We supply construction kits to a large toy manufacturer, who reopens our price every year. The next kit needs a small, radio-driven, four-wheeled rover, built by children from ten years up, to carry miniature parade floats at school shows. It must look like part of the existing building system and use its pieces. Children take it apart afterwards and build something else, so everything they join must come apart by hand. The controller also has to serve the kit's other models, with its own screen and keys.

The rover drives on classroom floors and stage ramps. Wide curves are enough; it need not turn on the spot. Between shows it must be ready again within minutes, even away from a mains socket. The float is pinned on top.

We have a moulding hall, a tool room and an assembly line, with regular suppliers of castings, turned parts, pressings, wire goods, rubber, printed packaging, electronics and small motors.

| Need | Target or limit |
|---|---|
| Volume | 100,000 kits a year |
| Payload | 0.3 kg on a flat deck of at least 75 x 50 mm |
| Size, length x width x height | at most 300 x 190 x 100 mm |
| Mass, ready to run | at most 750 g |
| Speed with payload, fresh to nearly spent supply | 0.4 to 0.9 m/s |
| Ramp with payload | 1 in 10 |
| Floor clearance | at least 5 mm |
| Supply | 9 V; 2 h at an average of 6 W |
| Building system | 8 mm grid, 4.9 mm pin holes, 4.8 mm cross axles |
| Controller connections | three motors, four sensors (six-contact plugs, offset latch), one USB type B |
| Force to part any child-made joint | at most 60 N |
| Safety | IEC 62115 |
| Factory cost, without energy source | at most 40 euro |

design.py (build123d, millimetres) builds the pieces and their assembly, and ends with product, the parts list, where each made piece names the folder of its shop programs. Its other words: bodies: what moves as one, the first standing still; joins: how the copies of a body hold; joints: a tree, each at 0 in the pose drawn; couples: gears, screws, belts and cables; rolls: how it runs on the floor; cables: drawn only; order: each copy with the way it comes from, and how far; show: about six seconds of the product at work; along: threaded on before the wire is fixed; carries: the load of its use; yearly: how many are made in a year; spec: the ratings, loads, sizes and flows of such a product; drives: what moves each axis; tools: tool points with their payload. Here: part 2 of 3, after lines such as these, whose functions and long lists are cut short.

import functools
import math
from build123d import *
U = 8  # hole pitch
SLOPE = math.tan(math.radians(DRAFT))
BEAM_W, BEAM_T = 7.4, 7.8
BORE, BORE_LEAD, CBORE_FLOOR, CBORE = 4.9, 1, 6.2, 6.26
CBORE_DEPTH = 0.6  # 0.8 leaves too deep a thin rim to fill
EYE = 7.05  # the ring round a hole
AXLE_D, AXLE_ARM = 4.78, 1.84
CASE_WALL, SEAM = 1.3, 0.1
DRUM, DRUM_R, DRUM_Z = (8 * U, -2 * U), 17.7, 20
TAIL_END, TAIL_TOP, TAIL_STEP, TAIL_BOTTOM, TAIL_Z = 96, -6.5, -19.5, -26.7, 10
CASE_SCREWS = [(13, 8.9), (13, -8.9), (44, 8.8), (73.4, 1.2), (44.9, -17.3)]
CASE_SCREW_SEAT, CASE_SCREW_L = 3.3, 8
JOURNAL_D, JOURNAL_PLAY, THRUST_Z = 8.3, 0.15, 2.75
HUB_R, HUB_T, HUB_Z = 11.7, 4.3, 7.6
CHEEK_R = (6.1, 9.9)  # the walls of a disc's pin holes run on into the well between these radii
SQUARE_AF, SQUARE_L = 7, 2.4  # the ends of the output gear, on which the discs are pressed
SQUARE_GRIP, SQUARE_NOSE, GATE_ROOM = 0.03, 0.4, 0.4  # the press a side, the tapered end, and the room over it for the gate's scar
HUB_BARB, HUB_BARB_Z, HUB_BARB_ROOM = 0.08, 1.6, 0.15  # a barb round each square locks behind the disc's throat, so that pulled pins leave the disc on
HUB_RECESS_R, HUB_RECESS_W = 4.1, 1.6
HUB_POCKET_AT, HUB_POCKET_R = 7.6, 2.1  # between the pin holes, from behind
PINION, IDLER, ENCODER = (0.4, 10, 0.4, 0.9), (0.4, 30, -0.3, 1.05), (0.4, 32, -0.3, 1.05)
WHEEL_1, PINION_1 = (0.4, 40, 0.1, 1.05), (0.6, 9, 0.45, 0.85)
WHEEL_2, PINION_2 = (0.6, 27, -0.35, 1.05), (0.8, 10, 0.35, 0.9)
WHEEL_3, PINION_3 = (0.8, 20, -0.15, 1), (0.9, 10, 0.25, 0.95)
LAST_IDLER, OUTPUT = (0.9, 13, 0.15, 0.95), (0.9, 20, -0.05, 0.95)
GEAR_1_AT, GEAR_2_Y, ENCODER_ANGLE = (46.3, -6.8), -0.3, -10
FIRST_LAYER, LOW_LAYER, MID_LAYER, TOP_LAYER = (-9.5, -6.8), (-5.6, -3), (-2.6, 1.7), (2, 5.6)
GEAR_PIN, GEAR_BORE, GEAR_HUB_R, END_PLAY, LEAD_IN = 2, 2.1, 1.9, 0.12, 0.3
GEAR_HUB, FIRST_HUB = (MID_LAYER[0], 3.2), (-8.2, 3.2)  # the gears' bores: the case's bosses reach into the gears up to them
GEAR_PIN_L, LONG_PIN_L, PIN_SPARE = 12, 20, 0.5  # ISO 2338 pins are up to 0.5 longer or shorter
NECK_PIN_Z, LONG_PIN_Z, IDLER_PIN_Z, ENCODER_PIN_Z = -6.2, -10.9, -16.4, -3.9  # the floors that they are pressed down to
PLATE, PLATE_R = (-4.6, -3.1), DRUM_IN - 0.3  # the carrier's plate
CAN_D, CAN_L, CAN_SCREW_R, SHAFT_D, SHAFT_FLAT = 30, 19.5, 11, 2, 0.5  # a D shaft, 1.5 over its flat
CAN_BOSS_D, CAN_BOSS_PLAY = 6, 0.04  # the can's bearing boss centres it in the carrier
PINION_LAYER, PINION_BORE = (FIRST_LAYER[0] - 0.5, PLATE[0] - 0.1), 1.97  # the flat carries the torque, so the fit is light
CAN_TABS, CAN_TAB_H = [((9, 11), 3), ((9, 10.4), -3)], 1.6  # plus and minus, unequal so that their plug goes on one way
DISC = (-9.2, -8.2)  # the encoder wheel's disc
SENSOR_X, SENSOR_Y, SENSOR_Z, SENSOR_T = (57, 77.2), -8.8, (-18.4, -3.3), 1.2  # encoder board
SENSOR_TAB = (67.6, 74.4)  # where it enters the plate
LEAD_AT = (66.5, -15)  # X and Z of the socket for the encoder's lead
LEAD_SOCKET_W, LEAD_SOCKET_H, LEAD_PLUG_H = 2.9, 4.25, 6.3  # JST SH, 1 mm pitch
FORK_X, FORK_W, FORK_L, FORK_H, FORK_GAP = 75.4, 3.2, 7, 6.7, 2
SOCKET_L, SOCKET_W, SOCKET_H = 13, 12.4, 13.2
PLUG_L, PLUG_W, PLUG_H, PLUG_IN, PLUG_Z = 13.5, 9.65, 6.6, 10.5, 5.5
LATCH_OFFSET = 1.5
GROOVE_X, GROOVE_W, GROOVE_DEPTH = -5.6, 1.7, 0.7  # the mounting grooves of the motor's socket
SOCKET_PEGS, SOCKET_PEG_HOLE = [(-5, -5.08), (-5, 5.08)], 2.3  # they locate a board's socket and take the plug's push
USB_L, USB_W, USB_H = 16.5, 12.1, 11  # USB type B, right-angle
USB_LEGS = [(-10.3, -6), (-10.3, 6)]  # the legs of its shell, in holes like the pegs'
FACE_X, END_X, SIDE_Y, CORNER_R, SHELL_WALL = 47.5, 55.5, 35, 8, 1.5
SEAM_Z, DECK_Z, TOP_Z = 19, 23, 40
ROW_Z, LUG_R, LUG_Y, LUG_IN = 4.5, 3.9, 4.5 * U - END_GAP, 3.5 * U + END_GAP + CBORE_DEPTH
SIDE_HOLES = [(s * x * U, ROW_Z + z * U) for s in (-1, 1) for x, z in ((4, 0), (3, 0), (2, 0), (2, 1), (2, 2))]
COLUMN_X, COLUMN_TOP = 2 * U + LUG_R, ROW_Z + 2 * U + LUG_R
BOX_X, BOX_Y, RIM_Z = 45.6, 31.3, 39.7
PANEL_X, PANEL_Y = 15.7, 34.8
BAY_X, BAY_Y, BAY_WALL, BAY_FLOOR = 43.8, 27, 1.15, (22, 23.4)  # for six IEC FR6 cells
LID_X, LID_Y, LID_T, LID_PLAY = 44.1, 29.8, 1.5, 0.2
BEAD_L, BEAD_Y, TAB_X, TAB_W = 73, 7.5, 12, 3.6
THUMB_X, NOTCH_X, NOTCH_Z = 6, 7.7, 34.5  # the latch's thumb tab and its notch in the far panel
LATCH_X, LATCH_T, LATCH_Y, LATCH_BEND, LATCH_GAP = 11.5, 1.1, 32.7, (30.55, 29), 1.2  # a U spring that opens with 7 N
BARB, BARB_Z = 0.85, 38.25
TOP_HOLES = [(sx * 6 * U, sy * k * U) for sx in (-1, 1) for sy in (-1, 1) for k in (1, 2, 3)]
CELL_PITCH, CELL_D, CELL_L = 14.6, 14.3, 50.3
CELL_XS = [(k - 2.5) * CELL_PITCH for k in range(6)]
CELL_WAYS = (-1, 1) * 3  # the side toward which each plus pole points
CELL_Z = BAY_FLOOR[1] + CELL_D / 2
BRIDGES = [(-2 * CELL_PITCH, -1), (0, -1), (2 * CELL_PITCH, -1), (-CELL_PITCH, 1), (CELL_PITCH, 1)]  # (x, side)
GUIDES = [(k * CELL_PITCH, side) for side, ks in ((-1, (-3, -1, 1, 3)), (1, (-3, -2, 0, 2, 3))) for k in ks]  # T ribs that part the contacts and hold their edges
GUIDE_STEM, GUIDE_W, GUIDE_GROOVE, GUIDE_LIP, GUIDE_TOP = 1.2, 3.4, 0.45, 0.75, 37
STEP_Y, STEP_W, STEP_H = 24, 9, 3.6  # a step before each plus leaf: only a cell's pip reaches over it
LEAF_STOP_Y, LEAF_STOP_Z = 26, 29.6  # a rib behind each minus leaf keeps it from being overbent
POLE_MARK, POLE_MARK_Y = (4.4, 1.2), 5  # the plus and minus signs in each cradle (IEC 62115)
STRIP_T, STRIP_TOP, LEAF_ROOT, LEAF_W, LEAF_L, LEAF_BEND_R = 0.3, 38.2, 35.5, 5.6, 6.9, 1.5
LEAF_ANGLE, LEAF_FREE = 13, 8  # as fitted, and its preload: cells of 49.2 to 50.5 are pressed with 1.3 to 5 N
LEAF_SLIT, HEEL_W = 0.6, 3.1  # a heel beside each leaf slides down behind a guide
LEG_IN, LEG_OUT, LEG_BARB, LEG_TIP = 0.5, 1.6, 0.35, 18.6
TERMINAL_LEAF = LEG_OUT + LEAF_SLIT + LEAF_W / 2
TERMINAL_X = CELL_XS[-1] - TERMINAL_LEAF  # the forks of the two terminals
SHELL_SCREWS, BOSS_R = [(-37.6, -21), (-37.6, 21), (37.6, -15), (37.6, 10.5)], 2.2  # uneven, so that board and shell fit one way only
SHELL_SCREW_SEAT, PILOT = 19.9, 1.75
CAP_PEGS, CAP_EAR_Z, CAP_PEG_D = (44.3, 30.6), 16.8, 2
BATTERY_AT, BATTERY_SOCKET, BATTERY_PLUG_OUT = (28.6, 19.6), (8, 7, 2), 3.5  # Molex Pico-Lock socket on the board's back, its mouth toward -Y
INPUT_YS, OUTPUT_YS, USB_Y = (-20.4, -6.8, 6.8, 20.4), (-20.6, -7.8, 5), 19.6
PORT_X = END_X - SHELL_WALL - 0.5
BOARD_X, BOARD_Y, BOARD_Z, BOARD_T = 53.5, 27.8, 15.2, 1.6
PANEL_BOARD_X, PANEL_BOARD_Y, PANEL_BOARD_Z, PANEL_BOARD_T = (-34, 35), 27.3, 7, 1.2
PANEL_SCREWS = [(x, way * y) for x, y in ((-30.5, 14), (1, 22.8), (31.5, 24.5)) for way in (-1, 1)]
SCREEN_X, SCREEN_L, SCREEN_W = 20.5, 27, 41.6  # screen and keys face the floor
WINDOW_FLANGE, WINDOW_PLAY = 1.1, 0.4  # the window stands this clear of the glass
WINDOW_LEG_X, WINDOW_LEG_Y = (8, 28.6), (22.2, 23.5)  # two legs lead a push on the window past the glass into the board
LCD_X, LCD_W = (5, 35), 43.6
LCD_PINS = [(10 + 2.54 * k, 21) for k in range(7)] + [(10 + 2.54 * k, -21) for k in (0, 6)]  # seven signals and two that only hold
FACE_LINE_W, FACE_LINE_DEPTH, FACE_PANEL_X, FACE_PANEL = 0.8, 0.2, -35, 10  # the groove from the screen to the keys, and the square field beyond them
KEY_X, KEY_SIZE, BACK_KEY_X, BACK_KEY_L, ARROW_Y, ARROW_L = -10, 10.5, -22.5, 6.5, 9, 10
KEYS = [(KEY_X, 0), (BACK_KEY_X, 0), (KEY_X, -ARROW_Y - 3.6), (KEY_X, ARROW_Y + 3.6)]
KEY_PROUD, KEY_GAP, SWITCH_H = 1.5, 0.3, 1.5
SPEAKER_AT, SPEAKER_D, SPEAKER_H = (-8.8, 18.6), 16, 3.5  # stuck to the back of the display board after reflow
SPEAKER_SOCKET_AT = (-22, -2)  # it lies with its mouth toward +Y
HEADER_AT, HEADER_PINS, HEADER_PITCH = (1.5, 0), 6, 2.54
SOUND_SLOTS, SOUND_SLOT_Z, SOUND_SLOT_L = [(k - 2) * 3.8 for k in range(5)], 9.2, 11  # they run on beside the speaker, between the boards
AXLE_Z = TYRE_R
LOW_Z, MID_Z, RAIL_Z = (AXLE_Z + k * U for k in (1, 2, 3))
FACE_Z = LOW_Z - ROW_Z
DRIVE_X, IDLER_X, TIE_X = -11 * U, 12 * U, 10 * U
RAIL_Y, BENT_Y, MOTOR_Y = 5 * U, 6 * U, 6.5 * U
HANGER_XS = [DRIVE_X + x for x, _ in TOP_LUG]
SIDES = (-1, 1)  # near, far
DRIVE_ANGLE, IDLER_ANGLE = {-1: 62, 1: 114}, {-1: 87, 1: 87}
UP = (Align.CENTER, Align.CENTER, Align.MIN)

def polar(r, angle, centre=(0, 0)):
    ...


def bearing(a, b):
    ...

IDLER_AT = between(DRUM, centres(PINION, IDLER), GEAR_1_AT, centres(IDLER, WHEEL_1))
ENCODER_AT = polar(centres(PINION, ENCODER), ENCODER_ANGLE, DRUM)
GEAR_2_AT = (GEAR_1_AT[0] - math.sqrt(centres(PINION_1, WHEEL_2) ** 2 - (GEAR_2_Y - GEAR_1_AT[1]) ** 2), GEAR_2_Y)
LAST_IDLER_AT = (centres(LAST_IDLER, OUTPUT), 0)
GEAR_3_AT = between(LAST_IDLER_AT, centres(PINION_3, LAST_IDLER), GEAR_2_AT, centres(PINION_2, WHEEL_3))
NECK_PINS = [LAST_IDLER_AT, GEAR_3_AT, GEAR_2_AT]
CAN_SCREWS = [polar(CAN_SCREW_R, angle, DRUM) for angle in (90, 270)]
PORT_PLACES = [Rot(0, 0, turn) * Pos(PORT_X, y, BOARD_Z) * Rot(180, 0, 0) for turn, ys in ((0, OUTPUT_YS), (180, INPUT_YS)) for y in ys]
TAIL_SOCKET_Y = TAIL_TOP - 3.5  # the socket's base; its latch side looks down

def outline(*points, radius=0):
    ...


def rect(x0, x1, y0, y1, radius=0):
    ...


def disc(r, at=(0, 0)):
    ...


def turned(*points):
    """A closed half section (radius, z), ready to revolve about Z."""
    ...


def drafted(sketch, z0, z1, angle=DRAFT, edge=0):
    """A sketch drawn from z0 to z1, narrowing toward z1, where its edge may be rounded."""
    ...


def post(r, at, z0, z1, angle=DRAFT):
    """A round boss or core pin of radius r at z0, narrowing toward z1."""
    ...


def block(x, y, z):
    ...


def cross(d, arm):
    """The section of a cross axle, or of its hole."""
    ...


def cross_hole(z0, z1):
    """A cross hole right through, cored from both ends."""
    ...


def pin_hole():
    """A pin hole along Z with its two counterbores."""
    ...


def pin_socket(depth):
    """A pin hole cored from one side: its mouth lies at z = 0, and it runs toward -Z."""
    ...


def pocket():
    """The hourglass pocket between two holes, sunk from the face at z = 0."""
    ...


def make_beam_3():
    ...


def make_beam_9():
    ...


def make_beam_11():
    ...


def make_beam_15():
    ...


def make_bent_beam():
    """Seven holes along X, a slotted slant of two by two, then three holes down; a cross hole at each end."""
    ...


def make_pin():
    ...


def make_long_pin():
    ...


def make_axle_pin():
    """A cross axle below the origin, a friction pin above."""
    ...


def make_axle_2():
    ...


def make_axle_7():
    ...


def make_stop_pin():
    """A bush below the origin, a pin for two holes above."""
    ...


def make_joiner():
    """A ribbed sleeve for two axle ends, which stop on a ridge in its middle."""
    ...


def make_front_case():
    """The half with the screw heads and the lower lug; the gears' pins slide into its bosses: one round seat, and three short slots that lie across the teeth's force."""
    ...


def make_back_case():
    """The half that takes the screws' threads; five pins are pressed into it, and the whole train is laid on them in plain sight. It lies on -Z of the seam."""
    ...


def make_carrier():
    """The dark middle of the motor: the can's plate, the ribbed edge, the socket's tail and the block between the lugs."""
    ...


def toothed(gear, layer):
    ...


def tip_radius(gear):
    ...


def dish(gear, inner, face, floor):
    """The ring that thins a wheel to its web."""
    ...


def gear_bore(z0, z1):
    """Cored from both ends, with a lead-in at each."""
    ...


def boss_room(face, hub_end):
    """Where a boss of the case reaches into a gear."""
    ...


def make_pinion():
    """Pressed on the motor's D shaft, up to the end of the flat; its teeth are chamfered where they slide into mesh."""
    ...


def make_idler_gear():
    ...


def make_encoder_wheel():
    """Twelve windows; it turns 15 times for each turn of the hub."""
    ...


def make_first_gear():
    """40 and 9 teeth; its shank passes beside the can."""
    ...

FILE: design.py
def make_second_gear():
    """27 and 10 teeth."""
    collar = LOW_LAYER[1] + 1.4
    with BuildPart() as part:
        add([toothed(WHEEL_2, LOW_LAYER), post(tip_radius(PINION_2) + 0.2, (0, 0), LOW_LAYER[1], collar), toothed(PINION_2, (collar, TOP_LAYER[1]))])
        add([dish(WHEEL_2, GEAR_HUB_R + 1.6, LOW_LAYER[0], LOW_LAYER[0] + 1.2), boss_room(LOW_LAYER[0], GEAR_HUB[0]), boss_room(TOP_LAYER[1], GEAR_HUB[1]), *gear_bore(*GEAR_HUB)], mode=Mode.SUBTRACT)
    return part.part


def make_third_gear():
    """20 and 10 teeth."""
    with BuildPart() as part:
        add([toothed(WHEEL_3, TOP_LAYER), toothed(PINION_3, (MID_LAYER[0], TOP_LAYER[0]))])
        add([dish(WHEEL_3, 0.5, TOP_LAYER[1], TOP_LAYER[0] + 2), boss_room(TOP_LAYER[1], GEAR_HUB[1]), *gear_bore(*GEAR_HUB)], mode=Mode.SUBTRACT)
    return part.part


def make_last_idler():
    with BuildPart() as part:
        add(toothed(LAST_IDLER, MID_LAYER))
        add(gear_bore(*MID_LAYER), mode=Mode.SUBTRACT)
    return part.part


def hub_square(wider=0):
    """Four flats on the journal's round."""
    half = SQUARE_AF / 2 + wider
    with BuildSketch(mode=Mode.PRIVATE) as shape:
        add(rect(-half, half, -half, half))
        Circle(JOURNAL_D / 2 - 0.1 + wider, mode=Mode.INTERSECT)
    return shape.sketch


def hub_barb(wider, back, front):
    """The barb round a square, or its groove; its back slopes, so that the groove strips off its core."""
    section = hub_square(HUB_BARB + wider)
    return [drafted(section, back, front, angle=0), drafted(section, back, back + math.copysign(2 * HUB_BARB, back - front), angle=45)]


def make_output_gear():
    """20 teeth on a sleeve that runs in both case halves, with a cross hole and a barbed square at each end."""
    face, barb, end = -MID_LAYER[0], HUB_Z + HUB_BARB_Z, HUB_Z + SQUARE_L
    nose = end - SQUARE_NOSE
    with BuildPart() as part:
        add(toothed(OUTPUT, (-face, face)))
        for way in (-1, 1):
            add([post(JOURNAL_D / 2, (0, 0), way * face, way * HUB_Z), drafted(hub_square(), way * HUB_Z, way * barb, angle=0)])
            add([*hub_barb(0, way * barb, way * nose), drafted(hub_square(HUB_BARB), way * nose, way * end, angle=30)])
        add(cross_hole(-end, end), mode=Mode.SUBTRACT)
    return part.part


def make_hub_disc():
    """A cross hole amid four full pin holes on a 16 circle; z = 0 is the side toward the case."""
    crown, depth = HUB_T - 0.7, BEAM_T - CBORE_DEPTH
    with BuildPart() as part:
        revolve(turned((0, 0), (HUB_R, 0), (HUB_R - 0.05, 2), (HUB_R - 2.1, crown), (0, crown)))
        with BuildSketch(mode=Mode.PRIVATE) as pad:
            SlotCenterToCenter(2 * U, BEAM_W - 0.2)
            SlotCenterToCenter(2 * U, BEAM_W - 0.2, rotation=90)
        add(drafted(pad.sketch, 1, HUB_T))
        with BuildSketch(mode=Mode.PRIVATE) as cheek:
            add(disc(EYE / 2, (U, 0)))
            Circle(CHEEK_R[1], mode=Mode.INTERSECT)
            Circle(CHEEK_R[0], mode=Mode.SUBTRACT)
        recess = rect(HUB_RECESS_R - HUB_RECESS_W / 2, HUB_RECESS_R + HUB_RECESS_W / 2, -HUB_RECESS_W / 2, HUB_RECESS_W / 2)
        with PolarLocations(0, 4):
            add(drafted(cheek.sketch, 0, HUB_T - depth))
            add([Pos(U, 0, HUB_T - BEAM_T / 2) * pin_hole(), drafted(recess & disc(U - CBORE / 2 - 0.3), HUB_T, HUB_T - 1)], mode=Mode.SUBTRACT)
            add(post(HUB_POCKET_R, polar(HUB_POCKET_AT, 45), 0, crown - 1.5, angle=3), mode=Mode.SUBTRACT)
        add(post(1.6, polar(HUB_POCKET_AT, -45), crown, crown - 0.4, angle=45), mode=Mode.SUBTRACT)  # dimple
        add([drafted(hub_square(-SQUARE_GRIP), 0, SQUARE_L, angle=0), drafted(hub_square(0.2), 0, 0.5, angle=30)], mode=Mode.SUBTRACT)
        add(hub_barb(-SQUARE_GRIP, HUB_BARB_Z - HUB_BARB_ROOM, SQUARE_L + GATE_ROOM), mode=Mode.SUBTRACT)
        add(drafted(cross(AXLE_D + 0.3, AXLE_ARM + 0.3), HUB_T, SQUARE_L), mode=Mode.SUBTRACT)
    return part.part


def make_motor_can():
    """The fixed part of the DC motor; its front face lies at z = 0."""
    with BuildPart() as part:
        Cylinder(CAN_D / 2, CAN_L, align=UP)
        fillet(part.edges().filter_by(GeomType.CIRCLE), 0.8)
        add([post(CAN_BOSS_D / 2, (0, 0), 0, -1.2, angle=0), post(CAN_BOSS_D / 2, (0, 0), CAN_L, CAN_L + 1, angle=0)])
        add([block(x, (y - 0.2, y + 0.2), (CAN_L, CAN_L + CAN_TAB_H)) for x, y in CAN_TABS])
        add(post(SHAFT_D / 2 + 0.03, (0, 0), -1.2, CAN_L - 1, angle=0), mode=Mode.SUBTRACT)
        add([post(1, polar(CAN_SCREW_R, angle), 0, 4, angle=0) for angle in (90, 270)], mode=Mode.SUBTRACT)
    return part.part


def make_motor_rotor():
    shoulder, end = PINION_LAYER[1] - PLATE[1], PINION_LAYER[0] - 0.3 - PLATE[1]
    with BuildPart() as part:
        add(post(SHAFT_D / 2, (0, 0), end, CAN_L - 1.1, angle=0))
        add(block((SHAFT_FLAT, SHAFT_D), (-SHAFT_D, SHAFT_D), (end, shoulder)), mode=Mode.SUBTRACT)
        chamfer(part.faces().sort_by(Axis.Z)[0].edges(), LEAD_IN)
    return part.part


def make_motor_plug():
    """In the can's frame: two sprung receptacles in one flat housing."""
    with BuildPart() as part:
        add(block((8.2, 11.8), (-4.2, 4.2), (CAN_L, CAN_L + CAN_TAB_H + 0.2)))
        add([block(x, (y - 0.18, y + 0.18), (CAN_L, CAN_L + CAN_TAB_H + 0.2)) for x, y in CAN_TABS], mode=Mode.SUBTRACT)
    return part.part


def lead_plug(poles, play=0):
    """A JST SH plug as it sits in its socket, with the rib that keys it."""
    x, y = poles / 2 + 0.4 + play, LEAD_SOCKET_W / 2 - 0.6 + play
    with BuildPart() as part:
        add(drafted(rect(-x, x, -y, y) + rect(-0.8 - play, 0.8 + play, 0, y + 0.3), 1.2, LEAD_PLUG_H, angle=0))
    return part.part


def lead_socket(poles):
    """It stands on z = 0, with its mouth up."""
    with BuildPart() as part:
        Box(poles + 2, LEAD_SOCKET_W, LEAD_SOCKET_H, align=UP)
        add(lead_plug(poles, -0.02), mode=Mode.SUBTRACT)
    return part.part


def make_encoder_socket():
    return lead_socket(4)


def make_encoder_plug():
    return lead_plug(4)


def encoder_board_outline():
    """In the board's plane: x as in the motor, y against the motor's Z."""
    front, tab = -PLATE[0] + 0.05, -SENSOR_Z[1]
    x0, x1 = SENSOR_X
    return [(x0, front), (SENSOR_TAB[0], front), (SENSOR_TAB[0], tab), (SENSOR_TAB[1], tab), (SENSOR_TAB[1], front), (x1, front), (x1, -SENSOR_Z[0]), (x0, -SENSOR_Z[0])]


def make_encoder_board():
    with BuildPart() as part:
        extrude(outline(*encoder_board_outline()), amount=SENSOR_T, dir=(0, 0, 1))
    return part.part


def make_optical_fork():
    """It stands on z = 0, with its gap across Y."""
    with BuildPart() as part:
        Box(FORK_W, FORK_L, FORK_H, align=UP)
        add(block((-FORK_W, FORK_W), (-FORK_GAP / 2, FORK_GAP / 2), (1.4, FORK_H)), mode=Mode.SUBTRACT)
    return part.part


def socket_body():
    """It stands on z = 0; the latch side is up."""
    low, high = PLUG_Z - PLUG_H / 2 - 0.05, PLUG_Z + PLUG_H / 2 + 0.05
    with BuildPart() as part:
        add(block((-SOCKET_L, 0), (-SOCKET_W / 2, SOCKET_W / 2), (0, SOCKET_H)))
        add(block((-PLUG_IN - 0.05, 0), (-PLUG_W / 2 - 0.05, PLUG_W / 2 + 0.05), (low, high)), mode=Mode.SUBTRACT)
        add(block((-PLUG_IN, -1.2), (LATCH_OFFSET - 3.1, LATCH_OFFSET + 3.1), (high, high + 3)), mode=Mode.SUBTRACT)
        add(block((-1.2, 0), (LATCH_OFFSET - 3.1, LATCH_OFFSET + 3.1), (high, high + 1.7)), mode=Mode.SUBTRACT)
        add(block((-1.2, 0), (LATCH_OFFSET - 1.7, LATCH_OFFSET + 1.7), (high, high + 3)), mode=Mode.SUBTRACT)
    return part.part


def make_socket():
    with BuildPart() as part:
        add(socket_body())
        add([post(SOCKET_PEG_HOLE / 2 - 0.05, at, 0, -BOARD_T - 0.8, angle=2) for at in SOCKET_PEGS])
    return part.part


def make_motor_socket():
    with BuildPart() as part:
        add(socket_body())
        add([block((GROOVE_X - GROOVE_W / 2, GROOVE_X + GROOVE_W / 2), (way * (SOCKET_W / 2 - GROOVE_DEPTH), way * SOCKET_W), (0, SOCKET_H)) for way in (-1, 1)], mode=Mode.SUBTRACT)
    return part.part


def make_plug():
    """As it sits in its socket."""
    top = PLUG_Z + PLUG_H / 2
    with BuildPart() as part:
        add(block((-PLUG_IN, PLUG_L - PLUG_IN), (-PLUG_W / 2, PLUG_W / 2), (PLUG_Z - PLUG_H / 2, top)))
        for half, end in ((3, -1.25), (1.6, 4.5)):
            rise = lambda x: 0.19 * (x + PLUG_IN - 1) if x < -1 else 2.1
            side = outline((1 - PLUG_IN, top - 0.1), (2.5 - PLUG_IN, top - 0.1), (end, top + rise(end) - 0.2), (end, top + rise(end) + 0.7), (1 - PLUG_IN, top + 0.7))
            extrude(Plane.XZ.offset(-LATCH_OFFSET) * side, amount=half, both=True)
    return part.part


# ---------------------------------------------------------------- controller
def channel(inset, x0, x1, top=SEAM_Z):
    """The face and its two round-cornered sides as a solid from x0 to x1, inset from the outside."""
    low, high = (SIDE_Y - inset + (z - SEAM_Z) * SLOPE for z in (inset, top))
    with BuildPart(mode=Mode.PRIVATE) as body:
        with BuildSketch(Plane.YZ.offset(x0)) as section:
            Polygon((-low, inset), (low, inset), (high, top), (-high, top), align=None)
            fillet(section.vertices().group_by(Axis.Y)[0], CORNER_R - inset)
        extrude(amount=x1 - x0)
    return body.part


def on_side(side, x=0, z=0, y=LUG_Y):
    """A location on the controller's side, with its Z outward and its X along x."""
    return Pos(x, side * y, z) * Rot(-90 * side, 0, 0)


def key_outlines(play=0):
    half = KEY_SIZE / 2 + play
    arrows = [outline((KEY_X - half - 0.5 - play, way * (ARROW_Y - play)), (KEY_X + half + 0.5 + play, way * (ARROW_Y - play)), (KEY_X, way * (ARROW_Y + ARROW_L + 2 * play)), radius=1 + play) for way in (-1, 1)]
    return [rect(KEY_X - half, KEY_X + half, -half, half, 1 + play), rect(BACK_KEY_X - BACK_KEY_L / 2 - play, BACK_KEY_X + BACK_KEY_L / 2 + play, -half, half, 1 + play), *arrows]


def screen_outline(wider=0):
    return rect(SCREEN_X - SCREEN_L / 2 - wider, SCREEN_X + SCREEN_L / 2 + wider, -SCREEN_W / 2 - wider, SCREEN_W / 2 + wider, 1 + wider / 2)


def side_cores(side):
    """What a side core forms in the face shell: ten pin holes with their pockets, and on one side the speaker's slots."""
    cores = [on_side(side, x, z) * pin_socket(LUG_Y - LUG_IN + 0.01) for x, z in SIDE_HOLES]
    cores += [on_side(side, way * x * U, ROW_Z) * pocket() for way in (-1, 1) for x in (2.5, 3.5)]
    if side > 0:
        cores += [on_side(side, x, SOUND_SLOT_Z) * drafted(rect(-0.8, 0.8, -SOUND_SLOT_L / 2, SOUND_SLOT_L / 2, 0.7), 0, -6) for x in SOUND_SLOTS]
    return cores


def make_face_shell():
    """The pale half: screen, keys, and an L of five pin holes at each corner of each side."""
    with BuildPart() as part:
        add(channel(0, -FACE_X, FACE_X))
        add(channel(SHELL_WALL, -FACE_X, FACE_X), mode=Mode.SUBTRACT)
        with BuildPart(mode=Mode.PRIVATE) as lug:  # one L, on +x and +y
            with BuildSketch(mode=Mode.PRIVATE) as ell:
                with Locations((3 * U, -ROW_Z)):
                    SlotCenterToCenter(2 * U, 2 * LUG_R)
                with Locations((2 * U, -ROW_Z - U)):
                    SlotCenterToCenter(2 * U, 2 * LUG_R, rotation=90)
            add(on_side(1, y=LUG_IN + 0.3) * drafted(ell.sketch, 0, LUG_Y - LUG_IN - 0.3))
            with BuildPart(mode=Mode.PRIVATE) as backing:
                add(drafted(rect(2 * U - LUG_R - 0.2, 4 * U + LUG_R + 0.2, LUG_IN, SIDE_Y), 0, ROW_Z + LUG_R + 0.1))
                add(drafted(rect(2 * U - LUG_R - 0.25, COLUMN_X + 0.25, LUG_IN, SIDE_Y), 0, ROW_Z + 2 * U))
                add(drafted(rect(CAP_PEGS[0] - 1.6, CAP_PEGS[0] + 1.6, LUG_IN, SIDE_Y), 0, CAP_EAR_Z))
                add(channel(0.5, -FACE_X, FACE_X, top=COLUMN_TOP), mode=Mode.INTERSECT)
            add([backing.part, post(CAP_PEG_D / 2 - 0.05, CAP_PEGS, CAP_EAR_Z, SEAM_Z - 0.2, angle=3)])
        half = [lug.part, lug.part.mirror(Plane.YZ)]
        add(half + [piece.mirror(Plane.XZ) for piece in half])
        for side in SIDES:
            add(drafted(rect(-2 * U, 2 * U, side * (SIDE_Y - SHELL_WALL), side * SIDE_Y), SEAM_Z, COLUMN_TOP - 0.1))
            add(side_cores(side), mode=Mode.SUBTRACT)
        add([drafted(shape, SHELL_WALL, 0, angle=0) for shape in (screen_outline(), *key_outlines(0.25))], mode=Mode.SUBTRACT)
        line = rect(BACK_KEY_X, SCREEN_X, -FACE_LINE_W / 2, FACE_LINE_W / 2)
        panel = rect(FACE_PANEL_X - FACE_PANEL / 2, FACE_PANEL_X + FACE_PANEL / 2, -FACE_PANEL / 2, FACE_PANEL / 2)
        add([drafted(shape, 0, FACE_LINE_DEPTH, angle=10) for shape in (line, panel)], mode=Mode.SUBTRACT)
        for places, top in ((SHELL_SCREWS, BOARD_Z), (PANEL_SCREWS, PANEL_BOARD_Z)):
            add([post(BOSS_R + (top - 1) * SLOPE / 2, at, 1, top) for at in places])
            add([post(PILOT / 2 + 0.05, at, top, max(1.1, top - 9)) for at in places], mode=Mode.SUBTRACT)
    return part.part


def port_window(y, usb):
    """The opening for one plug in an end cap on +x."""
    low = BOARD_Z - (USB_H - 0.8 if usb else SOCKET_H - 1.1)
    return Rot(0, 90, 0) * drafted(rect(-BOARD_Z + 1.6, -low, y - 5.2, y + 5.2, 0.5), END_X, END_X - SHELL_WALL - 0.3, angle=1)


def cap_flanges():
    """The room of the two walls that carry an end cap's ears; their edges lean 3 degrees, for the steel that shuts there."""
    walls = drafted(rect(0, FACE_X + SHELL_WALL + 0.2, -2 * SIDE_Y, 2 * SIDE_Y), 0, SEAM_Z)
    return [walls & drafted(rect(-END_X, 2 * END_X, side * BOARD_Y, side * 3 * SIDE_Y), 0, SEAM_Z, angle=3) for side in SIDES]


def end_cap(ports):
    """A dark end of the controller, on +x, with four ports; its ears sit on the face shell's pegs, and the battery shell's rim keeps it down."""
    x0 = FACE_X + SEAM / 2
    with BuildPart() as part:
        add(channel(0, x0, END_X))
        add(drafted(rect(x0, END_X + 1, -SIDE_Y - 1, SIDE_Y + 1), SEAM_Z, 0), mode=Mode.INTERSECT)
        with BuildPart(mode=Mode.PRIVATE) as room:
            add(channel(SHELL_WALL, x0, END_X))
            add(drafted(rect(0, END_X - SHELL_WALL, -SIDE_Y, SIDE_Y), SEAM_Z, 0), mode=Mode.INTERSECT)
            add(cap_flanges(), mode=Mode.SUBTRACT)
        add(room.part, mode=Mode.SUBTRACT)
        for side in SIDES:
            add(drafted(rect(CAP_PEGS[0] - 2.4, x0 + 1, side * (CAP_PEGS[1] - 2), side * (CAP_PEGS[1] + 2.4), 0.8), CAP_EAR_Z, SEAM_Z))
            add(post(CAP_PEG_D / 2, (CAP_PEGS[0], side * CAP_PEGS[1]), CAP_EAR_Z, SEAM_Z, angle=0), mode=Mode.SUBTRACT)
        add([port_window(y, y == USB_Y) for y in ports], mode=Mode.SUBTRACT)
    return part.part


def make_output_cap():
    return end_cap((*OUTPUT_YS, USB_Y))


def make_input_cap():
    return end_cap(INPUT_YS)


def deck(inset):
    """The sloping skirt round the battery box, or the room under it."""
    with BuildPart(mode=Mode.PRIVATE) as skirt:
        add(block((inset - END_X, END_X - inset), (inset - SIDE_Y, SIDE_Y - inset), (SEAM_Z, SEAM_Z + 1.3 - 0.8 * inset)))
        loft([Plane.XY.offset(SEAM_Z + 1.3 - 0.8 * inset) * rect(inset - END_X, END_X - inset, inset - SIDE_Y, SIDE_Y - inset),
              Plane.XY.offset(DECK_Z - inset) * rect(inset / 2 - BOX_X, BOX_X - inset / 2, inset / 2 - BOX_Y, BOX_Y - inset / 2)], ruled=True)
    return skirt.part


def column_notches():
    """Where the face shell's columns of holes rise into the battery shell."""
    with BuildSketch(mode=Mode.PRIVATE) as arch:
        add(outline((-COLUMN_X - 0.3, SEAM_Z), (COLUMN_X + 0.3, SEAM_Z), (COLUMN_X + 0.2, COLUMN_TOP + SEAM), (-COLUMN_X - 0.2, COLUMN_TOP + SEAM)))
        fillet(arch.vertices().group_by(Axis.Y)[-1], LUG_R - 0.2)
    return [Rot(90, 0, 0) * drafted(arch.sketch, side * (LUG_IN - 0.4), side * (SIDE_Y + 2), angle=0) for side in SIDES]


def contact_slots():
    places = BRIDGES + [(-TERMINAL_X, 1), (TERMINAL_X, 1)]
    return [block((x - LEG_OUT - 0.05, x + LEG_OUT + 0.05), (side * (BAY_Y - GUIDE_GROOVE), side * BAY_Y), (BAY_FLOOR[0] - 0.1, BAY_FLOOR[1] + 0.1)) for x, side in places]


def guide():
    """A T rib on the bay's wall at +Y."""
    floor, back = BAY_FLOOR[1], BAY_Y - GUIDE_GROOVE
    with BuildPart(mode=Mode.PRIVATE) as rib:
        add(drafted(rect(-GUIDE_W / 2, GUIDE_W / 2, back - GUIDE_LIP, BAY_Y), floor, GUIDE_TOP))
        add(block((-GUIDE_W, GUIDE_W), (back, BAY_Y + 1), (floor, TOP_Z)), mode=Mode.SUBTRACT)
        add(drafted(rect(-GUIDE_STEM / 2, GUIDE_STEM / 2, back - GUIDE_LIP + 0.1, BAY_Y + 0.5), floor, STRIP_TOP))
    return rib.part


def cradle():
    """What stands on the bay's floor under a cell whose plus pole points to +Y, and the signs that are sunk into it."""
    floor, (long, wide) = BAY_FLOOR[1], POLE_MARK
    step = rect(-STEP_W / 2, STEP_W / 2, STEP_Y, STEP_Y + 1.4)
    ribs = [drafted(step, floor, floor + STEP_H - 1.2), drafted(step, floor + STEP_H - 1.3, floor + STEP_H, angle=20),
            drafted(rect(-0.7, 0.7, -BAY_Y - 0.5, -LEAF_STOP_Y), floor, LEAF_STOP_Z)]
    bar = rect(-long / 2, long / 2, -wide / 2, wide / 2)
    signs = [Pos(0, POLE_MARK_Y) * (bar + Rot(0, 0, 90) * bar), Pos(0, -POLE_MARK_Y) * bar]
    return ribs, [drafted(sign, floor, floor - 0.3, angle=10) for sign in signs]

def make_battery_shell():
    """The dark half: a skirt, the box with its bay for six cells, two side panels and twelve pin bosses."""
    ledge, roof = TOP_Z - LID_T, TOP_Z - LID_T - 1.3
    spread = (RIM_Z - SEAM_Z) * SLOPE
    with BuildPart() as part:
        add(deck(0))
        add(drafted(rect(-BOX_X - spread, BOX_X + spread, -BOX_Y - spread, BOX_Y + spread, 1.5), SEAM_Z + 1, RIM_Z, edge=0.4))
        add(drafted(rect(-PANEL_X, PANEL_X, -PANEL_Y - 0.15, PANEL_Y + 0.15, 0.6), COLUMN_TOP + SEAM, RIM_Z, edge=0.4))
        with BuildSketch(mode=Mode.PRIVATE) as row:
            add([disc(3.95, (6 * U, y)) for y in (-U, 0, U)])
            add(rect(BOX_X - 1, 6 * U + 3.7, -U, U))
        with Locations([Rot(0, 0, turn) * Pos(0, y) for turn in (0, 180) for y in (-2 * U, 2 * U)]):
            add(drafted(row.sketch, SEAM_Z + 1, TOP_Z - 0.2))
        # hollow from below, round the bay
        with BuildPart(mode=Mode.PRIVATE) as room:
            add(deck(1.4))
            add(drafted(rect(-BAY_X + 0.5, BAY_X - 0.5, -BOX_Y + 1.1, BOX_Y - 1.1), SEAM_Z, roof))
            add(drafted(rect(-PANEL_X + 1.3, PANEL_X - 1.3, -PANEL_Y + 0.9, PANEL_Y - 0.9), SEAM_Z, roof + 1.2))
            add(drafted(rect(-BOX_X, BOX_X, -BAY_Y - BAY_WALL, BAY_Y + BAY_WALL), RIM_Z, BAY_FLOOR[0]), mode=Mode.SUBTRACT)
            add(block((-BOX_X, BOX_X), (-LID_Y - 1.4, LID_Y + 1.4), (roof, TOP_Z)), mode=Mode.SUBTRACT)
        add(room.part, mode=Mode.SUBTRACT)
        add(column_notches(), mode=Mode.SUBTRACT)
        add([post(3.7, at, BAY_FLOOR[0] + 0.5, SHELL_SCREW_SEAT - 1.3) for at in SHELL_SCREWS])
        add([post(2.35, at, SHELL_SCREW_SEAT, BOARD_Z + BOARD_T) for at in SHELL_SCREWS])
        # the bay, the lid's seat and its catches
        flare = (ledge - BAY_FLOOR[1]) * SLOPE
        add(drafted(rect(-BAY_X - flare, BAY_X + flare, -BAY_Y - flare, BAY_Y + flare), ledge, BAY_FLOOR[1]), mode=Mode.SUBTRACT)
        add(block((-LID_X - LID_PLAY, LID_X + LID_PLAY), (-LID_Y - LID_PLAY, LID_Y + LID_PLAY), (ledge, TOP_Z)), mode=Mode.SUBTRACT)
        add(lid_catches(), mode=Mode.SUBTRACT)
        add([drafted(rect(-0.55 + x - CELL_PITCH / 2, 0.55 + x - CELL_PITCH / 2, -15, 15), BAY_FLOOR[1], BAY_FLOOR[1] + 3.6) for x in CELL_XS[1:]])
        with Locations([Pos(x, 0) * Rot(0, 0, 90 - 90 * side) for x, side in GUIDES]):
            add(guide())
        ribs, signs = cradle()
        with Locations([Pos(x, 0) * Rot(0, 0, 90 - 90 * way) for x, way in zip(CELL_XS, CELL_WAYS)]):
            add(ribs)
            add(signs, mode=Mode.SUBTRACT)
        add(contact_slots(), mode=Mode.SUBTRACT)
        add([post(2.45, at, BAY_FLOOR[1], SHELL_SCREW_SEAT) for at in SHELL_SCREWS], mode=Mode.SUBTRACT)
        add([post(1.25, at, SHELL_SCREW_SEAT, BOARD_Z) for at in SHELL_SCREWS], mode=Mode.SUBTRACT)
        with Locations([(x, y, TOP_Z - 0.2) for x, y in TOP_HOLES]):
            add(pin_socket(LUG_Y - LUG_IN), mode=Mode.SUBTRACT)
        with Locations([Pos(x, y + math.copysign(U / 2, y), TOP_Z - 0.2) * Rot(0, 0, 90) for x, y in TOP_HOLES if abs(y) < 3 * U]):
            add(pocket(), mode=Mode.SUBTRACT)
        add([post(2.9, at, SEAM_Z, TOP_Z - 0.2 - LUG_Y + LUG_IN) for at in TOP_HOLES], mode=Mode.SUBTRACT)
    return part.part


def thumb_notch():
    return drafted(rect(-NOTCH_X, NOTCH_X, LATCH_Y, 2 * PANEL_Y), TOP_Z, NOTCH_Z, angle=4)


def lid_catches():
    """Openings for the lid's latch and tabs, and notches for a thumb and a fingernail."""
    ledge, inner, lip = TOP_Z - LID_T, BAY_Y + BAY_WALL - 0.1, LATCH_Y + 0.15
    cuts = [block((-LATCH_X - 0.4, LATCH_X + 0.4), (inner, lip), (ledge - 2, TOP_Z)),
            block((1.4 - PANEL_X, PANEL_X - 1.4), (BOX_Y, lip), (ledge - 2, TOP_Z)),
            block((-BOX_X - 1, 1 - BAY_X), (-3.8, 3.8), (ledge - 1, TOP_Z)), thumb_notch()]
    return cuts + [block((x - TAB_W / 2 - LID_PLAY, x + TAB_W / 2 + LID_PLAY), (-LID_Y - LID_PLAY, -inner), (ledge - 3, TOP_Z)) for x in (-TAB_X, TAB_X)]


def latch_envelope():
    """The latch's ends lean 3 degrees, for the steel that shuts beside them."""
    return drafted(rect(-LATCH_X, LATCH_X, 0, 2 * LID_Y), TOP_Z - LID_T, SEAM_Z, angle=3)


def make_battery_lid():
    """Two long beads, sunk outside, keep the cells down; two tabs hook under one side, and the barb of a U spring under the other."""
    under = TOP_Z - LID_T
    with BuildPart() as part:
        add(drafted(rect(-LID_X, LID_X, -LID_Y, LID_Y, 0.6), under, TOP_Z, edge=0.3))
        for y in (-BEAD_Y, BEAD_Y):
            add(drafted(rect(-BEAD_L / 2 - 1, BEAD_L / 2 + 1, y - 2, y + 2, 1.9), under, under - 0.5, angle=30))
            add(drafted(rect(-BEAD_L / 2, BEAD_L / 2, y - 1.2, y + 1.2, 1.1), TOP_Z, TOP_Z - 0.5, angle=45), mode=Mode.SUBTRACT)
        add(post(2, (0, 0), TOP_Z, TOP_Z - 0.4, angle=65), mode=Mode.SUBTRACT)
        with BuildPart(mode=Mode.PRIVATE) as latch:
            inside, outside = [[polar(r, angle, LATCH_BEND) for angle in (180, 270, 0)] for r in (LATCH_GAP / 2, LATCH_GAP / 2 + LATCH_T)]
            with BuildSketch(Plane.YZ):
                with BuildLine():
                    Polyline(inside[0], (LID_Y, under), (LID_Y - LATCH_T - 0.1, under), outside[0])
                    ThreePointArc(*outside)
                    Polyline(outside[2], (LATCH_Y - 0.1, BARB_Z - 2.6), (LATCH_Y + BARB, BARB_Z - 0.4), (LATCH_Y + BARB, BARB_Z), (LATCH_Y - LATCH_T, BARB_Z), inside[2])
                    ThreePointArc(*inside)
                make_face()
            extrude(amount=LATCH_X, both=True)
            add(latch_envelope(), mode=Mode.INTERSECT)
        add([latch.part, drafted(rect(-THUMB_X, THUMB_X, LATCH_Y - LATCH_T, LATCH_Y + BARB), BARB_Z, RIM_Z, edge=0.3)])
        tab = outline((-LID_Y, under), (-LID_Y, under - 1.4), (-LID_Y - 1.1, under - 1.4), (-LID_Y - 1.1, under - 2.4), (0.5 - LID_Y, under - 2.4), (1.15 - LID_Y, under - 1.6), (1.2 - LID_Y, under))
        for x in (-TAB_X, TAB_X):
            extrude(Plane.YZ.offset(x) * tab, amount=TAB_W / 2, both=True)
    return part.part


def make_window():
    """A pane on a flange; its two legs stand on the display board beside the glass."""
    back = SHELL_WALL + WINDOW_FLANGE
    with BuildPart() as part:
        add(drafted(screen_outline(-0.15), SHELL_WALL, 0.1))
        add(drafted(screen_outline(0.7) + rect(*WINDOW_LEG_X, -WINDOW_LEG_Y[1], WINDOW_LEG_Y[1]), SHELL_WALL, back))
        add([drafted(rect(WINDOW_LEG_X[0] + 0.1, WINDOW_LEG_X[1] - 0.1, way * WINDOW_LEG_Y[0], way * (WINDOW_LEG_Y[1] - 0.1)), back, PANEL_BOARD_Z - 0.1) for way in (-1, 1)])
    return part.part


def keypad_outline(inset=0):
    with BuildSketch(mode=Mode.PRIVATE) as shape:
        add(rect(BACK_KEY_X - 5.4 + inset, KEY_X + 8 - inset, -ARROW_Y - ARROW_L - 1.5 + inset, ARROW_Y + ARROW_L + 1.5 - inset, 3 - inset))
    return shape.sketch


def make_keypad():
    """Four keys on a sheet; a plunger behind each reaches its switch, and the rim stands on the board."""
    sheet = SHELL_WALL + 0.8
    with BuildPart() as part:
        add(drafted(keypad_outline(), SHELL_WALL, PANEL_BOARD_Z))
        add(drafted(keypad_outline(1.3), PANEL_BOARD_Z, sheet), mode=Mode.SUBTRACT)
        add([drafted(shape, SHELL_WALL, -KEY_PROUD, angle=3, edge=0.5) for shape in key_outlines()])
        add([post(1.6, at, sheet, PANEL_BOARD_Z - SWITCH_H - KEY_GAP, angle=3) for at in KEYS])
    return part.part


def contact_outline(leaves):
    """A contact in the flat: x along the bay's wall, y up; leaves and heels hang from its top bar, and a barbed fork snaps through the floor."""
    under, foot, tip, crotch = BAY_FLOOR[0] - 0.05, BAY_FLOOR[1] + 0.1, LEAF_ROOT - LEAF_L, LEAF_ROOT + 0.6
    inner, outer = abs(leaves[0]) - LEAF_W / 2, abs(leaves[0]) + LEAF_W / 2
    heel, end = outer + LEAF_SLIT, outer + LEAF_SLIT + HEEL_W
    leaf = [(end, STRIP_TOP), (end, foot), (heel, foot), (heel, crotch), (outer, crotch), (outer, tip), (inner, tip), (inner, crotch), (LEG_OUT, crotch)]
    leg = [(LEG_OUT, under), (LEG_OUT + LEG_BARB, under), (LEG_OUT - 0.4, LEG_TIP), (LEG_IN, LEG_TIP), (LEG_IN, LEAF_ROOT - 1)]
    right, left = [[(way * x, y) for x, y in (leaf if way * abs(leaves[0]) in leaves else [(LEG_OUT, STRIP_TOP)]) + leg] for way in (1, -1)]
    return right + left[::-1]


def contact(leaves):
    """It lies on z = 0 and its leaves spring up."""
    angle, inner = math.radians(LEAF_ANGLE), LEAF_BEND_R
    bend = angle * (inner + 0.4 * STRIP_T)
    start, straight = LEAF_ROOT + bend / 2, LEAF_L - bend / 2
    with BuildPart() as part:
        extrude(outline(*contact_outline(leaves)), amount=STRIP_T, dir=(0, 0, 1))
        for x in leaves:
            add(block((x - LEAF_W / 2, x + LEAF_W / 2), (0, start), (0, STRIP_T)), mode=Mode.SUBTRACT)
            with BuildSketch(Plane.YZ.offset(x)):
                with BuildLine():
                    arc = JernArc((start, STRIP_T / 2), (-1, 0), inner + STRIP_T / 2, -LEAF_ANGLE)
                    Line(arc @ 1, arc @ 1 + (arc % 1) * straight)
                trace(line_width=STRIP_T)
            extrude(amount=LEAF_W / 2, both=True)
    return part.part


def make_bridge_contact():
    return contact((-CELL_PITCH / 2, CELL_PITCH / 2))


def make_plus_contact():
    return contact((TERMINAL_LEAF,))


def make_minus_contact():
    return contact((-TERMINAL_LEAF,))


def bare_board(shape, holes, thickness):
    """holes: (places as seen in the controller, diameter). A board lies face down, so its own Y runs the other way."""
    with BuildPart() as part:
        extrude(shape, amount=thickness, dir=(0, 0, 1))
        for places, across in holes:
            with Locations([(x, -y) for x, y in places]):
                Cylinder(across / 2, thickness, align=UP, mode=Mode.SUBTRACT)
    return part.part


def make_main_board():
    pegs = [tuple((place * Pos(*at)).position)[:2] for place in PORT_PLACES for at in SOCKET_PEGS] + [(PORT_X + x, USB_Y + y) for x, y in USB_LEGS]
    return bare_board(rect(-BOARD_X, BOARD_X, -BOARD_Y, BOARD_Y), [(SHELL_SCREWS, 2.5), (pegs, SOCKET_PEG_HOLE)], BOARD_T)


def make_display_board():
    return bare_board(rect(*PANEL_BOARD_X, -PANEL_BOARD_Y, PANEL_BOARD_Y), [(PANEL_SCREWS, 2.5), (LCD_PINS, 0.9)], PANEL_BOARD_T)


def make_display():
    """Its pins pass through the board, and are soldered from behind after reflow."""
    with BuildPart() as part:
        add(block(LCD_X, (-LCD_W / 2, LCD_W / 2), (SHELL_WALL + WINDOW_FLANGE + WINDOW_PLAY, PANEL_BOARD_Z)))
        add([post(0.3, at, PANEL_BOARD_Z, PANEL_BOARD_Z + PANEL_BOARD_T + 0.9, angle=0) for at in LCD_PINS])
    return part.part


def make_speaker():
    with BuildPart() as part:
        Cylinder(SPEAKER_D / 2, SPEAKER_H, align=UP)
        add(post(SPEAKER_D / 2 - 1.2, (0, 0), SPEAKER_H, SPEAKER_H - 1, angle=60), mode=Mode.SUBTRACT)
    return part.part


def make_speaker_socket():
    return lead_socket(2)


def make_speaker_plug():
    return lead_plug(2)


def header_pins():
    return [(x * HEADER_PITCH / 2, (k - (HEADER_PINS - 1) / 2) * HEADER_PITCH) for k in range(HEADER_PINS) for x in (-1, 1)]


def make_header():
    with BuildPart() as part:
        Box(2 * HEADER_PITCH, HEADER_PINS * HEADER_PITCH, 2.5, align=UP)
        add([post(0.4, at, 2.5, 6, angle=0) for at in header_pins()])
    return part.part


def make_receptacle():
    with BuildPart() as part:
        height = BOARD_Z - PANEL_BOARD_Z - PANEL_BOARD_T - 2.7
        Box(2 * HEADER_PITCH, HEADER_PINS * HEADER_PITCH, height, align=UP)
        add([post(0.385, at, height, 0.5, angle=0) for at in header_pins()], mode=Mode.SUBTRACT)
    return part.part


def make_usb_socket():
    with BuildPart() as part:
        add(block((-USB_L, 0), (-USB_W / 2, USB_W / 2), (0, USB_H)))
        add(block((-9, 0), (-4.25, 4.25), (2, 9.8)), mode=Mode.SUBTRACT)
        add(block((-9, -0.5), (-2.8, 2.8), (4.3, 7.5)))
    return part.part


def battery_plug(play, out):
    """The body of a Pico-Lock plug, with the rib that keys it, from the socket's floor to so far out of its mouth."""
    width, length, height = BATTERY_SOCKET
    y, x = (length / 2 - 1.5, -length / 2 - out), width / 2 - 1 + play
    return block((-x, x), y, (0.35 - play, height - 0.35 + play)) + block((x - 0.5, x + 0.5), y, (0.35 - play, height / 2))


def make_battery_socket():
    """It stands on z = 0."""
    with BuildPart() as part:
        Box(*BATTERY_SOCKET, align=UP)
        add(battery_plug(-0.02, 0), mode=Mode.SUBTRACT)
    return part.part


def make_battery_plug():
    """As it sits in its socket."""
    with BuildPart() as part:
        add(battery_plug(0, BATTERY_PLUG_OUT))
    return part.part


def make_cell():
    r = CELL_D / 2
    with BuildPart() as part:
        revolve(turned((0, 0), (r - 0.4, 0), (r, 0.5), (r, CELL_L - 1.7), (r - 0.4, CELL_L - 1.2), (2.55, CELL_L - 1.2), (2.55, CELL_L), (0, CELL_L)))
    return part.part


def screw(d, length, head, height, point):
    """A pan head screw with a cross recess."""
    with BuildPart() as part:
        revolve(turned((0, -length), (d / 2 * (0.2 if point else 0.76), -length), (d / 2, (0.8 if point else 0.12) * d - length), (d / 2, 0), (head / 2, 0), (head / 2, 0.55 * height), (0.33 * head, height), (0, height)))
        with Locations((0, 0, 0.4 * height)):
            for angle in (0, 90):
                Box(0.55 * head, 0.14 * head, height, rotation=(0, 0, angle), align=UP, mode=Mode.SUBTRACT)
    return part.part


def make_case_screw():
    return screw(1.6, CASE_SCREW_L, 3, 1.33, True)


def make_can_screw():
    return screw(2, 4, 4, 1.6, False)


def make_shell_screw():
    return screw(2.2, 9.5, 4.2, 1.83, True)


def make_board_screw():
    return screw(2.2, 6.5, 4.2, 1.83, True)


def dowel(length):
    with BuildPart() as part:
        Cylinder(GEAR_PIN / 2, length, align=UP)
        chamfer(part.edges().filter_by(GeomType.CIRCLE), LEAD_IN)
    return part.part


def make_gear_pin():
    return dowel(GEAR_PIN_L)


def make_long_gear_pin():
    return dowel(LONG_PIN_L)


# ---------------------------------------------------------------- where everything stands
def across(x, y, z, angle=0, way=-1):
    """A place whose Z points across the rover, toward -y unless way is 1."""
    return Pos(x, y, z) * Rot(-90 * way, 0, 0) * Rot(0, 0, angle)


def meshed(driver, driver_at, angle, follower, follower_at):
    """The angle at which a gear's teeth lie in the gaps of its mate."""
    line = bearing(driver_at, follower_at)
    return line + 180 + 180 / follower[1] - (angle - line) * driver[1] / follower[1]


# Each gear of a motor: its piece, its axis, its teeth, and the piece and teeth that it meshes with on the hub's side
TRAIN = [("Last idler", LAST_IDLER_AT, LAST_IDLER, "Output gear", OUTPUT),
         ("Third gear", GEAR_3_AT, PINION_3, "Last idler", LAST_IDLER),
         ("Second gear", GEAR_2_AT, PINION_2, "Third gear", WHEEL_3),
         ("First gear", GEAR_1_AT, PINION_1, "Second gear", WHEEL_2),
         ("Idler gear", IDLER_AT, IDLER, "First gear", WHEEL_1),
         ("Motor pinion", DRUM, PINION, "Idler gear", IDLER),
         ("Encoder wheel", ENCODER_AT, ENCODER, "Motor pinion", PINION)]
MOTOR = {side: across(DRIVE_X, side * MOTOR_Y, AXLE_Z) for side in SIDES}
CONTROLLER = Pos(0, 0, FACE_Z)
FLIP = Rot(180, 0, 0)


def gear_places(piece):
    """The place of a gear in each motor, with the whole train in mesh."""
    places = []
    for side in SIDES:
        state = {"Output gear": ((0, 0), DRIVE_ANGLE[side])}
        for name, at, gear, mate, mate_gear in TRAIN:
            state[name] = (at, meshed(mate_gear, *state[mate], gear, at))
        places.append(MOTOR[side] * Pos(*state[piece][0]) * Rot(0, 0, state[piece][1]))
    return places


def in_motors(*places):
    return [MOTOR[side] * place for side in SIDES for place in places]


def on_wheels(drive_y, idler_y):
    """Places on the two drive axles, then on the two idler axles."""
    return [across(x, side * y, AXLE_Z, angles[side]) for x, y, angles in ((DRIVE_X, drive_y, DRIVE_ANGLE), (IDLER_X, idler_y, IDLER_ANGLE)) for side in SIDES]


# The pins of one side: (x, y of the collar, z, the pieces inboard and outboard of the collar)
PINS = [(2 * U, RAIL_Y - U / 2, RAIL_Z, "shell", "rail"),
        (-2 * U, RAIL_Y - U / 2, MID_Z, "shell", "pale"),
        (3 * U, RAIL_Y - U / 2, LOW_Z, "shell", "lower"),
        (4 * U, RAIL_Y - U / 2, LOW_Z, "shell", "lower"),
        (5 * U, RAIL_Y + U / 2, RAIL_Z, "rail", "idler beam"),
        (6 * U, RAIL_Y + U / 2, RAIL_Z, "rail", "idler beam"),
        (IDLER_X, RAIL_Y + U / 2, LOW_Z, "lower", "idler beam"),
        (HANGER_XS[0], MOTOR_Y - U / 2, RAIL_Z, "rail", "hanger 1"),
        (HANGER_XS[1], MOTOR_Y - U / 2, RAIL_Z, "rail", "hanger 2"),
        (HANGER_XS[0], MOTOR_Y + U / 2, MID_Z, "hanger 1", "tie"),
        (HANGER_XS[1], MOTOR_Y + U / 2, MID_Z, "hanger 2", "tie")]
# (x, y of the collar, z, 1 if the long end points outboard, the pieces that it holds)
LONG_PINS = [(HANGER_XS[2], RAIL_Y - U / 2, RAIL_Z, 1, ["shell", "rail", "hanger 3"]),
             (HANGER_XS[1], MOTOR_Y + 1.5 * U, LOW_Z, -1, ["outer case", "hanger 2"]),
             (DRIVE_X + U, MOTOR_Y - U / 2, AXLE_Z - 2 * U, -1, ["front case", "drive beam"]),
             (DRIVE_X + 3 * U, MOTOR_Y - U / 2, AXLE_Z - 2 * U, -1, ["front case", "drive beam"])]
DRIVE_BEAM_X, DRIVE_BEAM_Z = DRIVE_X + 4 * U, AXLE_Z - 2 * U
SOCKET_PLACES = [CONTROLLER * place for place in PORT_PLACES]
BATTERY_PLACE = CONTROLLER * Pos(*BATTERY_AT, BOARD_Z + BOARD_T)
SPEAKER_PLACE = CONTROLLER * Pos(*SPEAKER_SOCKET_AT, PANEL_BOARD_Z + PANEL_BOARD_T + LEAD_SOCKET_W / 2) * Rot(-90, 0, 0)
LEAD_PLACES = in_motors(Pos(LEAD_AT[0], SENSOR_Y, LEAD_AT[1]) * Rot(90, 0, 0))
TAIL_PLACES = in_motors(Pos(TAIL_END, TAIL_SOCKET_Y) * Rot(90, 0, 0))


def on_bay_wall(x, side):
    return CONTROLLER * Pos(x, side * BAY_Y, 0) * Rot(0, 0, 90 - 90 * side) * Rot(90, 0, 0)


if __name__ == "__main__":
    pin, long_pin, stop_pin, beam_3, bent_beam = make_pin(), make_long_pin(), make_stop_pin(), make_beam_3(), make_bent_beam()
    many = lambda piece, places: [place * piece for place in places]
    assembly = Compound(children=[
        CONTROLLER * make_face_shell(),  # Face shell-1
        CONTROLLER * make_battery_shell(),  # Battery shell-1
        CONTROLLER * make_battery_lid(),  # Battery lid-1
        CONTROLLER * make_output_cap(),  # Output cap-1
        CONTROLLER * Rot(0, 0, 180) * make_input_cap(),  # Input cap-1
        CONTROLLER * make_window(),  # Window-1
        CONTROLLER * make_keypad(),  # Keypad-1
        CONTROLLER * make_display(),  # Display-1
        CONTROLLER * Pos(0, 0, PANEL_BOARD_Z + PANEL_BOARD_T) * FLIP * make_display_board(),  # Display board-1
        CONTROLLER * Pos(*SPEAKER_AT, PANEL_BOARD_Z + PANEL_BOARD_T) * make_speaker(),  # Speaker-1
        SPEAKER_PLACE * make_speaker_socket(),  # Speaker socket-1
        SPEAKER_PLACE * make_speaker_plug(),  # Speaker plug-1
        CONTROLLER * Pos(*HEADER_AT, PANEL_BOARD_Z + PANEL_BOARD_T) * make_header(),  # Pin header-1
        CONTROLLER * Pos(*HEADER_AT, BOARD_Z) * FLIP * make_receptacle(),  # Header socket-1
        CONTROLLER * Pos(0, 0, BOARD_Z + BOARD_T) * FLIP * make_main_board(),  # Main board-1
        CONTROLLER * Pos(PORT_X, USB_Y, BOARD_Z) * FLIP * make_usb_socket(),  # USB socket-1
        BATTERY_PLACE * make_battery_socket(),  # Battery socket-1
        BATTERY_PLACE * make_battery_plug(),  # Battery plug-1
        *many(make_socket(), SOCKET_PLACES),  # Port socket
        *many(make_board_screw(), [CONTROLLER * Pos(*at, PANEL_BOARD_Z + PANEL_BOARD_T) for at in PANEL_SCREWS]),  # Board screw
        *many(make_shell_screw(), [CONTROLLER * Pos(*at, SHELL_SCREW_SEAT) for at in SHELL_SCREWS]),  # Shell screw
        *many(make_bridge_contact(), [on_bay_wall(x, side) for x, side in BRIDGES]),  # Bridge contact
        on_bay_wall(TERMINAL_X, 1) * make_plus_contact(),  # Plus contact-1
        on_bay_wall(-TERMINAL_X, 1) * make_minus_contact(),  # Minus contact-1
        *many(make_cell(), [CONTROLLER * across(x, -way * CELL_L / 2, CELL_Z, way=way) for x, way in zip(CELL_XS, CELL_WAYS)]),  # Cell
        *many(make_front_case(), in_motors(Pos())),  # Front case
        *many(make_back_case(), in_motors(Pos())),  # Back case
        *many(make_carrier(), in_motors(Pos())),  # Carrier
        *many(make_motor_can(), in_motors(Pos(*DRUM, PLATE[1]))),  # Motor can
        *many(make_motor_rotor(), [place * Pos(0, 0, PLATE[1]) for place in gear_places("Motor pinion")]),  # Motor rotor
        *many(make_can_screw(), in_motors(*[Pos(*at, PLATE[0]) * FLIP for at in CAN_SCREWS])),  # Motor screw
        *many(make_case_screw(), in_motors(*[Pos(*at, CASE_SCREW_SEAT) for at in CASE_SCREWS])),  # Case screw
        *many(make_gear_pin(), in_motors(*[Pos(*at, NECK_PIN_Z) for at in NECK_PINS], Pos(*IDLER_AT, IDLER_PIN_Z), Pos(*ENCODER_AT, ENCODER_PIN_Z) * FLIP)),  # Gear pin
        *many(make_long_gear_pin(), in_motors(Pos(*GEAR_1_AT, LONG_PIN_Z))),  # Long gear pin
        *many(make_pinion(), gear_places("Motor pinion")),  # Motor pinion
        *many(make_idler_gear(), gear_places("Idler gear")),  # Idler gear
        *many(make_first_gear(), gear_places("First gear")),  # First gear
        *many(make_second_gear(), gear_places("Second gear")),  # Second gear
        *many(make_third_gear(), gear_places("Third gear")),  # Third gear
        *many(make_last_idler(), gear_places("Last idler")),  # Last idler
        *many(make_output_gear(), gear_places("Output gear")),  # Output gear
        *many(make_hub_disc(), [place * turn * Pos(0, 0, HUB_Z) for place in gear_places("Output gear") for turn in (Pos(), FLIP)]),  # Hub disc
        *many(make_encoder_wheel(), gear_places("Encoder wheel")),  # Encoder wheel
        *many(make_encoder_board(), in_motors(Pos(0, SENSOR_Y, 0) * Rot(-90, 0, 0))),  # Encoder board
        *many(make_optical_fork(), in_motors(Pos(FORK_X, SENSOR_Y, sum(DISC) / 2) * Rot(90, 0, 0))),  # Optical fork
        *many(make_encoder_socket(), LEAD_PLACES),  # Encoder socket
        *many(make_encoder_plug(), LEAD_PLACES),  # Encoder plug
        *many(make_motor_plug(), in_motors(Pos(*DRUM, PLATE[1]))),  # Motor plug
        *many(make_motor_socket(), TAIL_PLACES),  # Motor socket
        *many(make_plug(), TAIL_PLACES + SOCKET_PLACES[1:3]),  # Plug
        *many(make_beam_15(), [across(-7 * U, side * RAIL_Y, RAIL_Z) for side in SIDES]),  # Beam 15
        *many(make_beam_9(), [across(-5 * U, side * RAIL_Y, MID_Z) for side in SIDES]),  # Beam 9
        *many(make_beam_11(), [across(2 * U, side * RAIL_Y, LOW_Z) for side in SIDES]),  # Beam 11
        *many(beam_3, [across(x, side * MOTOR_Y, LOW_Z, 90) for side in SIDES for x in HANGER_XS]),  # Beam 3
        *many(beam_3, [across(HANGER_XS[0], side * (MOTOR_Y + U), MID_Z) for side in SIDES]),  # Beam 3
        *many(bent_beam, [across(4 * U, side * BENT_Y, RAIL_Z) for side in SIDES]),  # Bent beam
        *many(bent_beam, [across(DRIVE_BEAM_X, side * (MOTOR_Y - U), DRIVE_BEAM_Z, 180) for side in SIDES]),  # Bent beam
        *many(pin, [across(x, side * y, z, 90, side) for side in SIDES for x, y, z, *_ in PINS]),  # Pin
        *many(long_pin, [across(x, side * y, z, 90, side * way) for side in SIDES for x, y, z, way, _ in LONG_PINS]),  # Long pin
        *many(make_axle_pin(), [across(4 * U, side * (RAIL_Y + U / 2), RAIL_Z, way=-side) for side in SIDES]),  # Axle pin
        *many(stop_pin, [across(2 * U, side * (RAIL_Y + U / 2), MID_Z, way=-side) for side in SIDES]),  # Stop pin
        *many(stop_pin, [across(TIE_X, side * (RAIL_Y - U / 2), RAIL_Z, way=side) for side in SIDES]),  # Stop pin
        *many(stop_pin, [across(HANGER_XS[2], side * (MOTOR_Y + 1.5 * U), LOW_Z, way=-side) for side in SIDES]),  # Grey stop pin
        across(TIE_X, -4.5 * U, RAIL_Z, way=1) * make_axle_2(),  # Axle 2-1
        across(TIE_X, -2.5 * U, RAIL_Z, way=1) * make_joiner(),  # Joiner-1
        across(TIE_X, -2.5 * U, RAIL_Z, way=1) * make_axle_7(),  # Axle 7-1
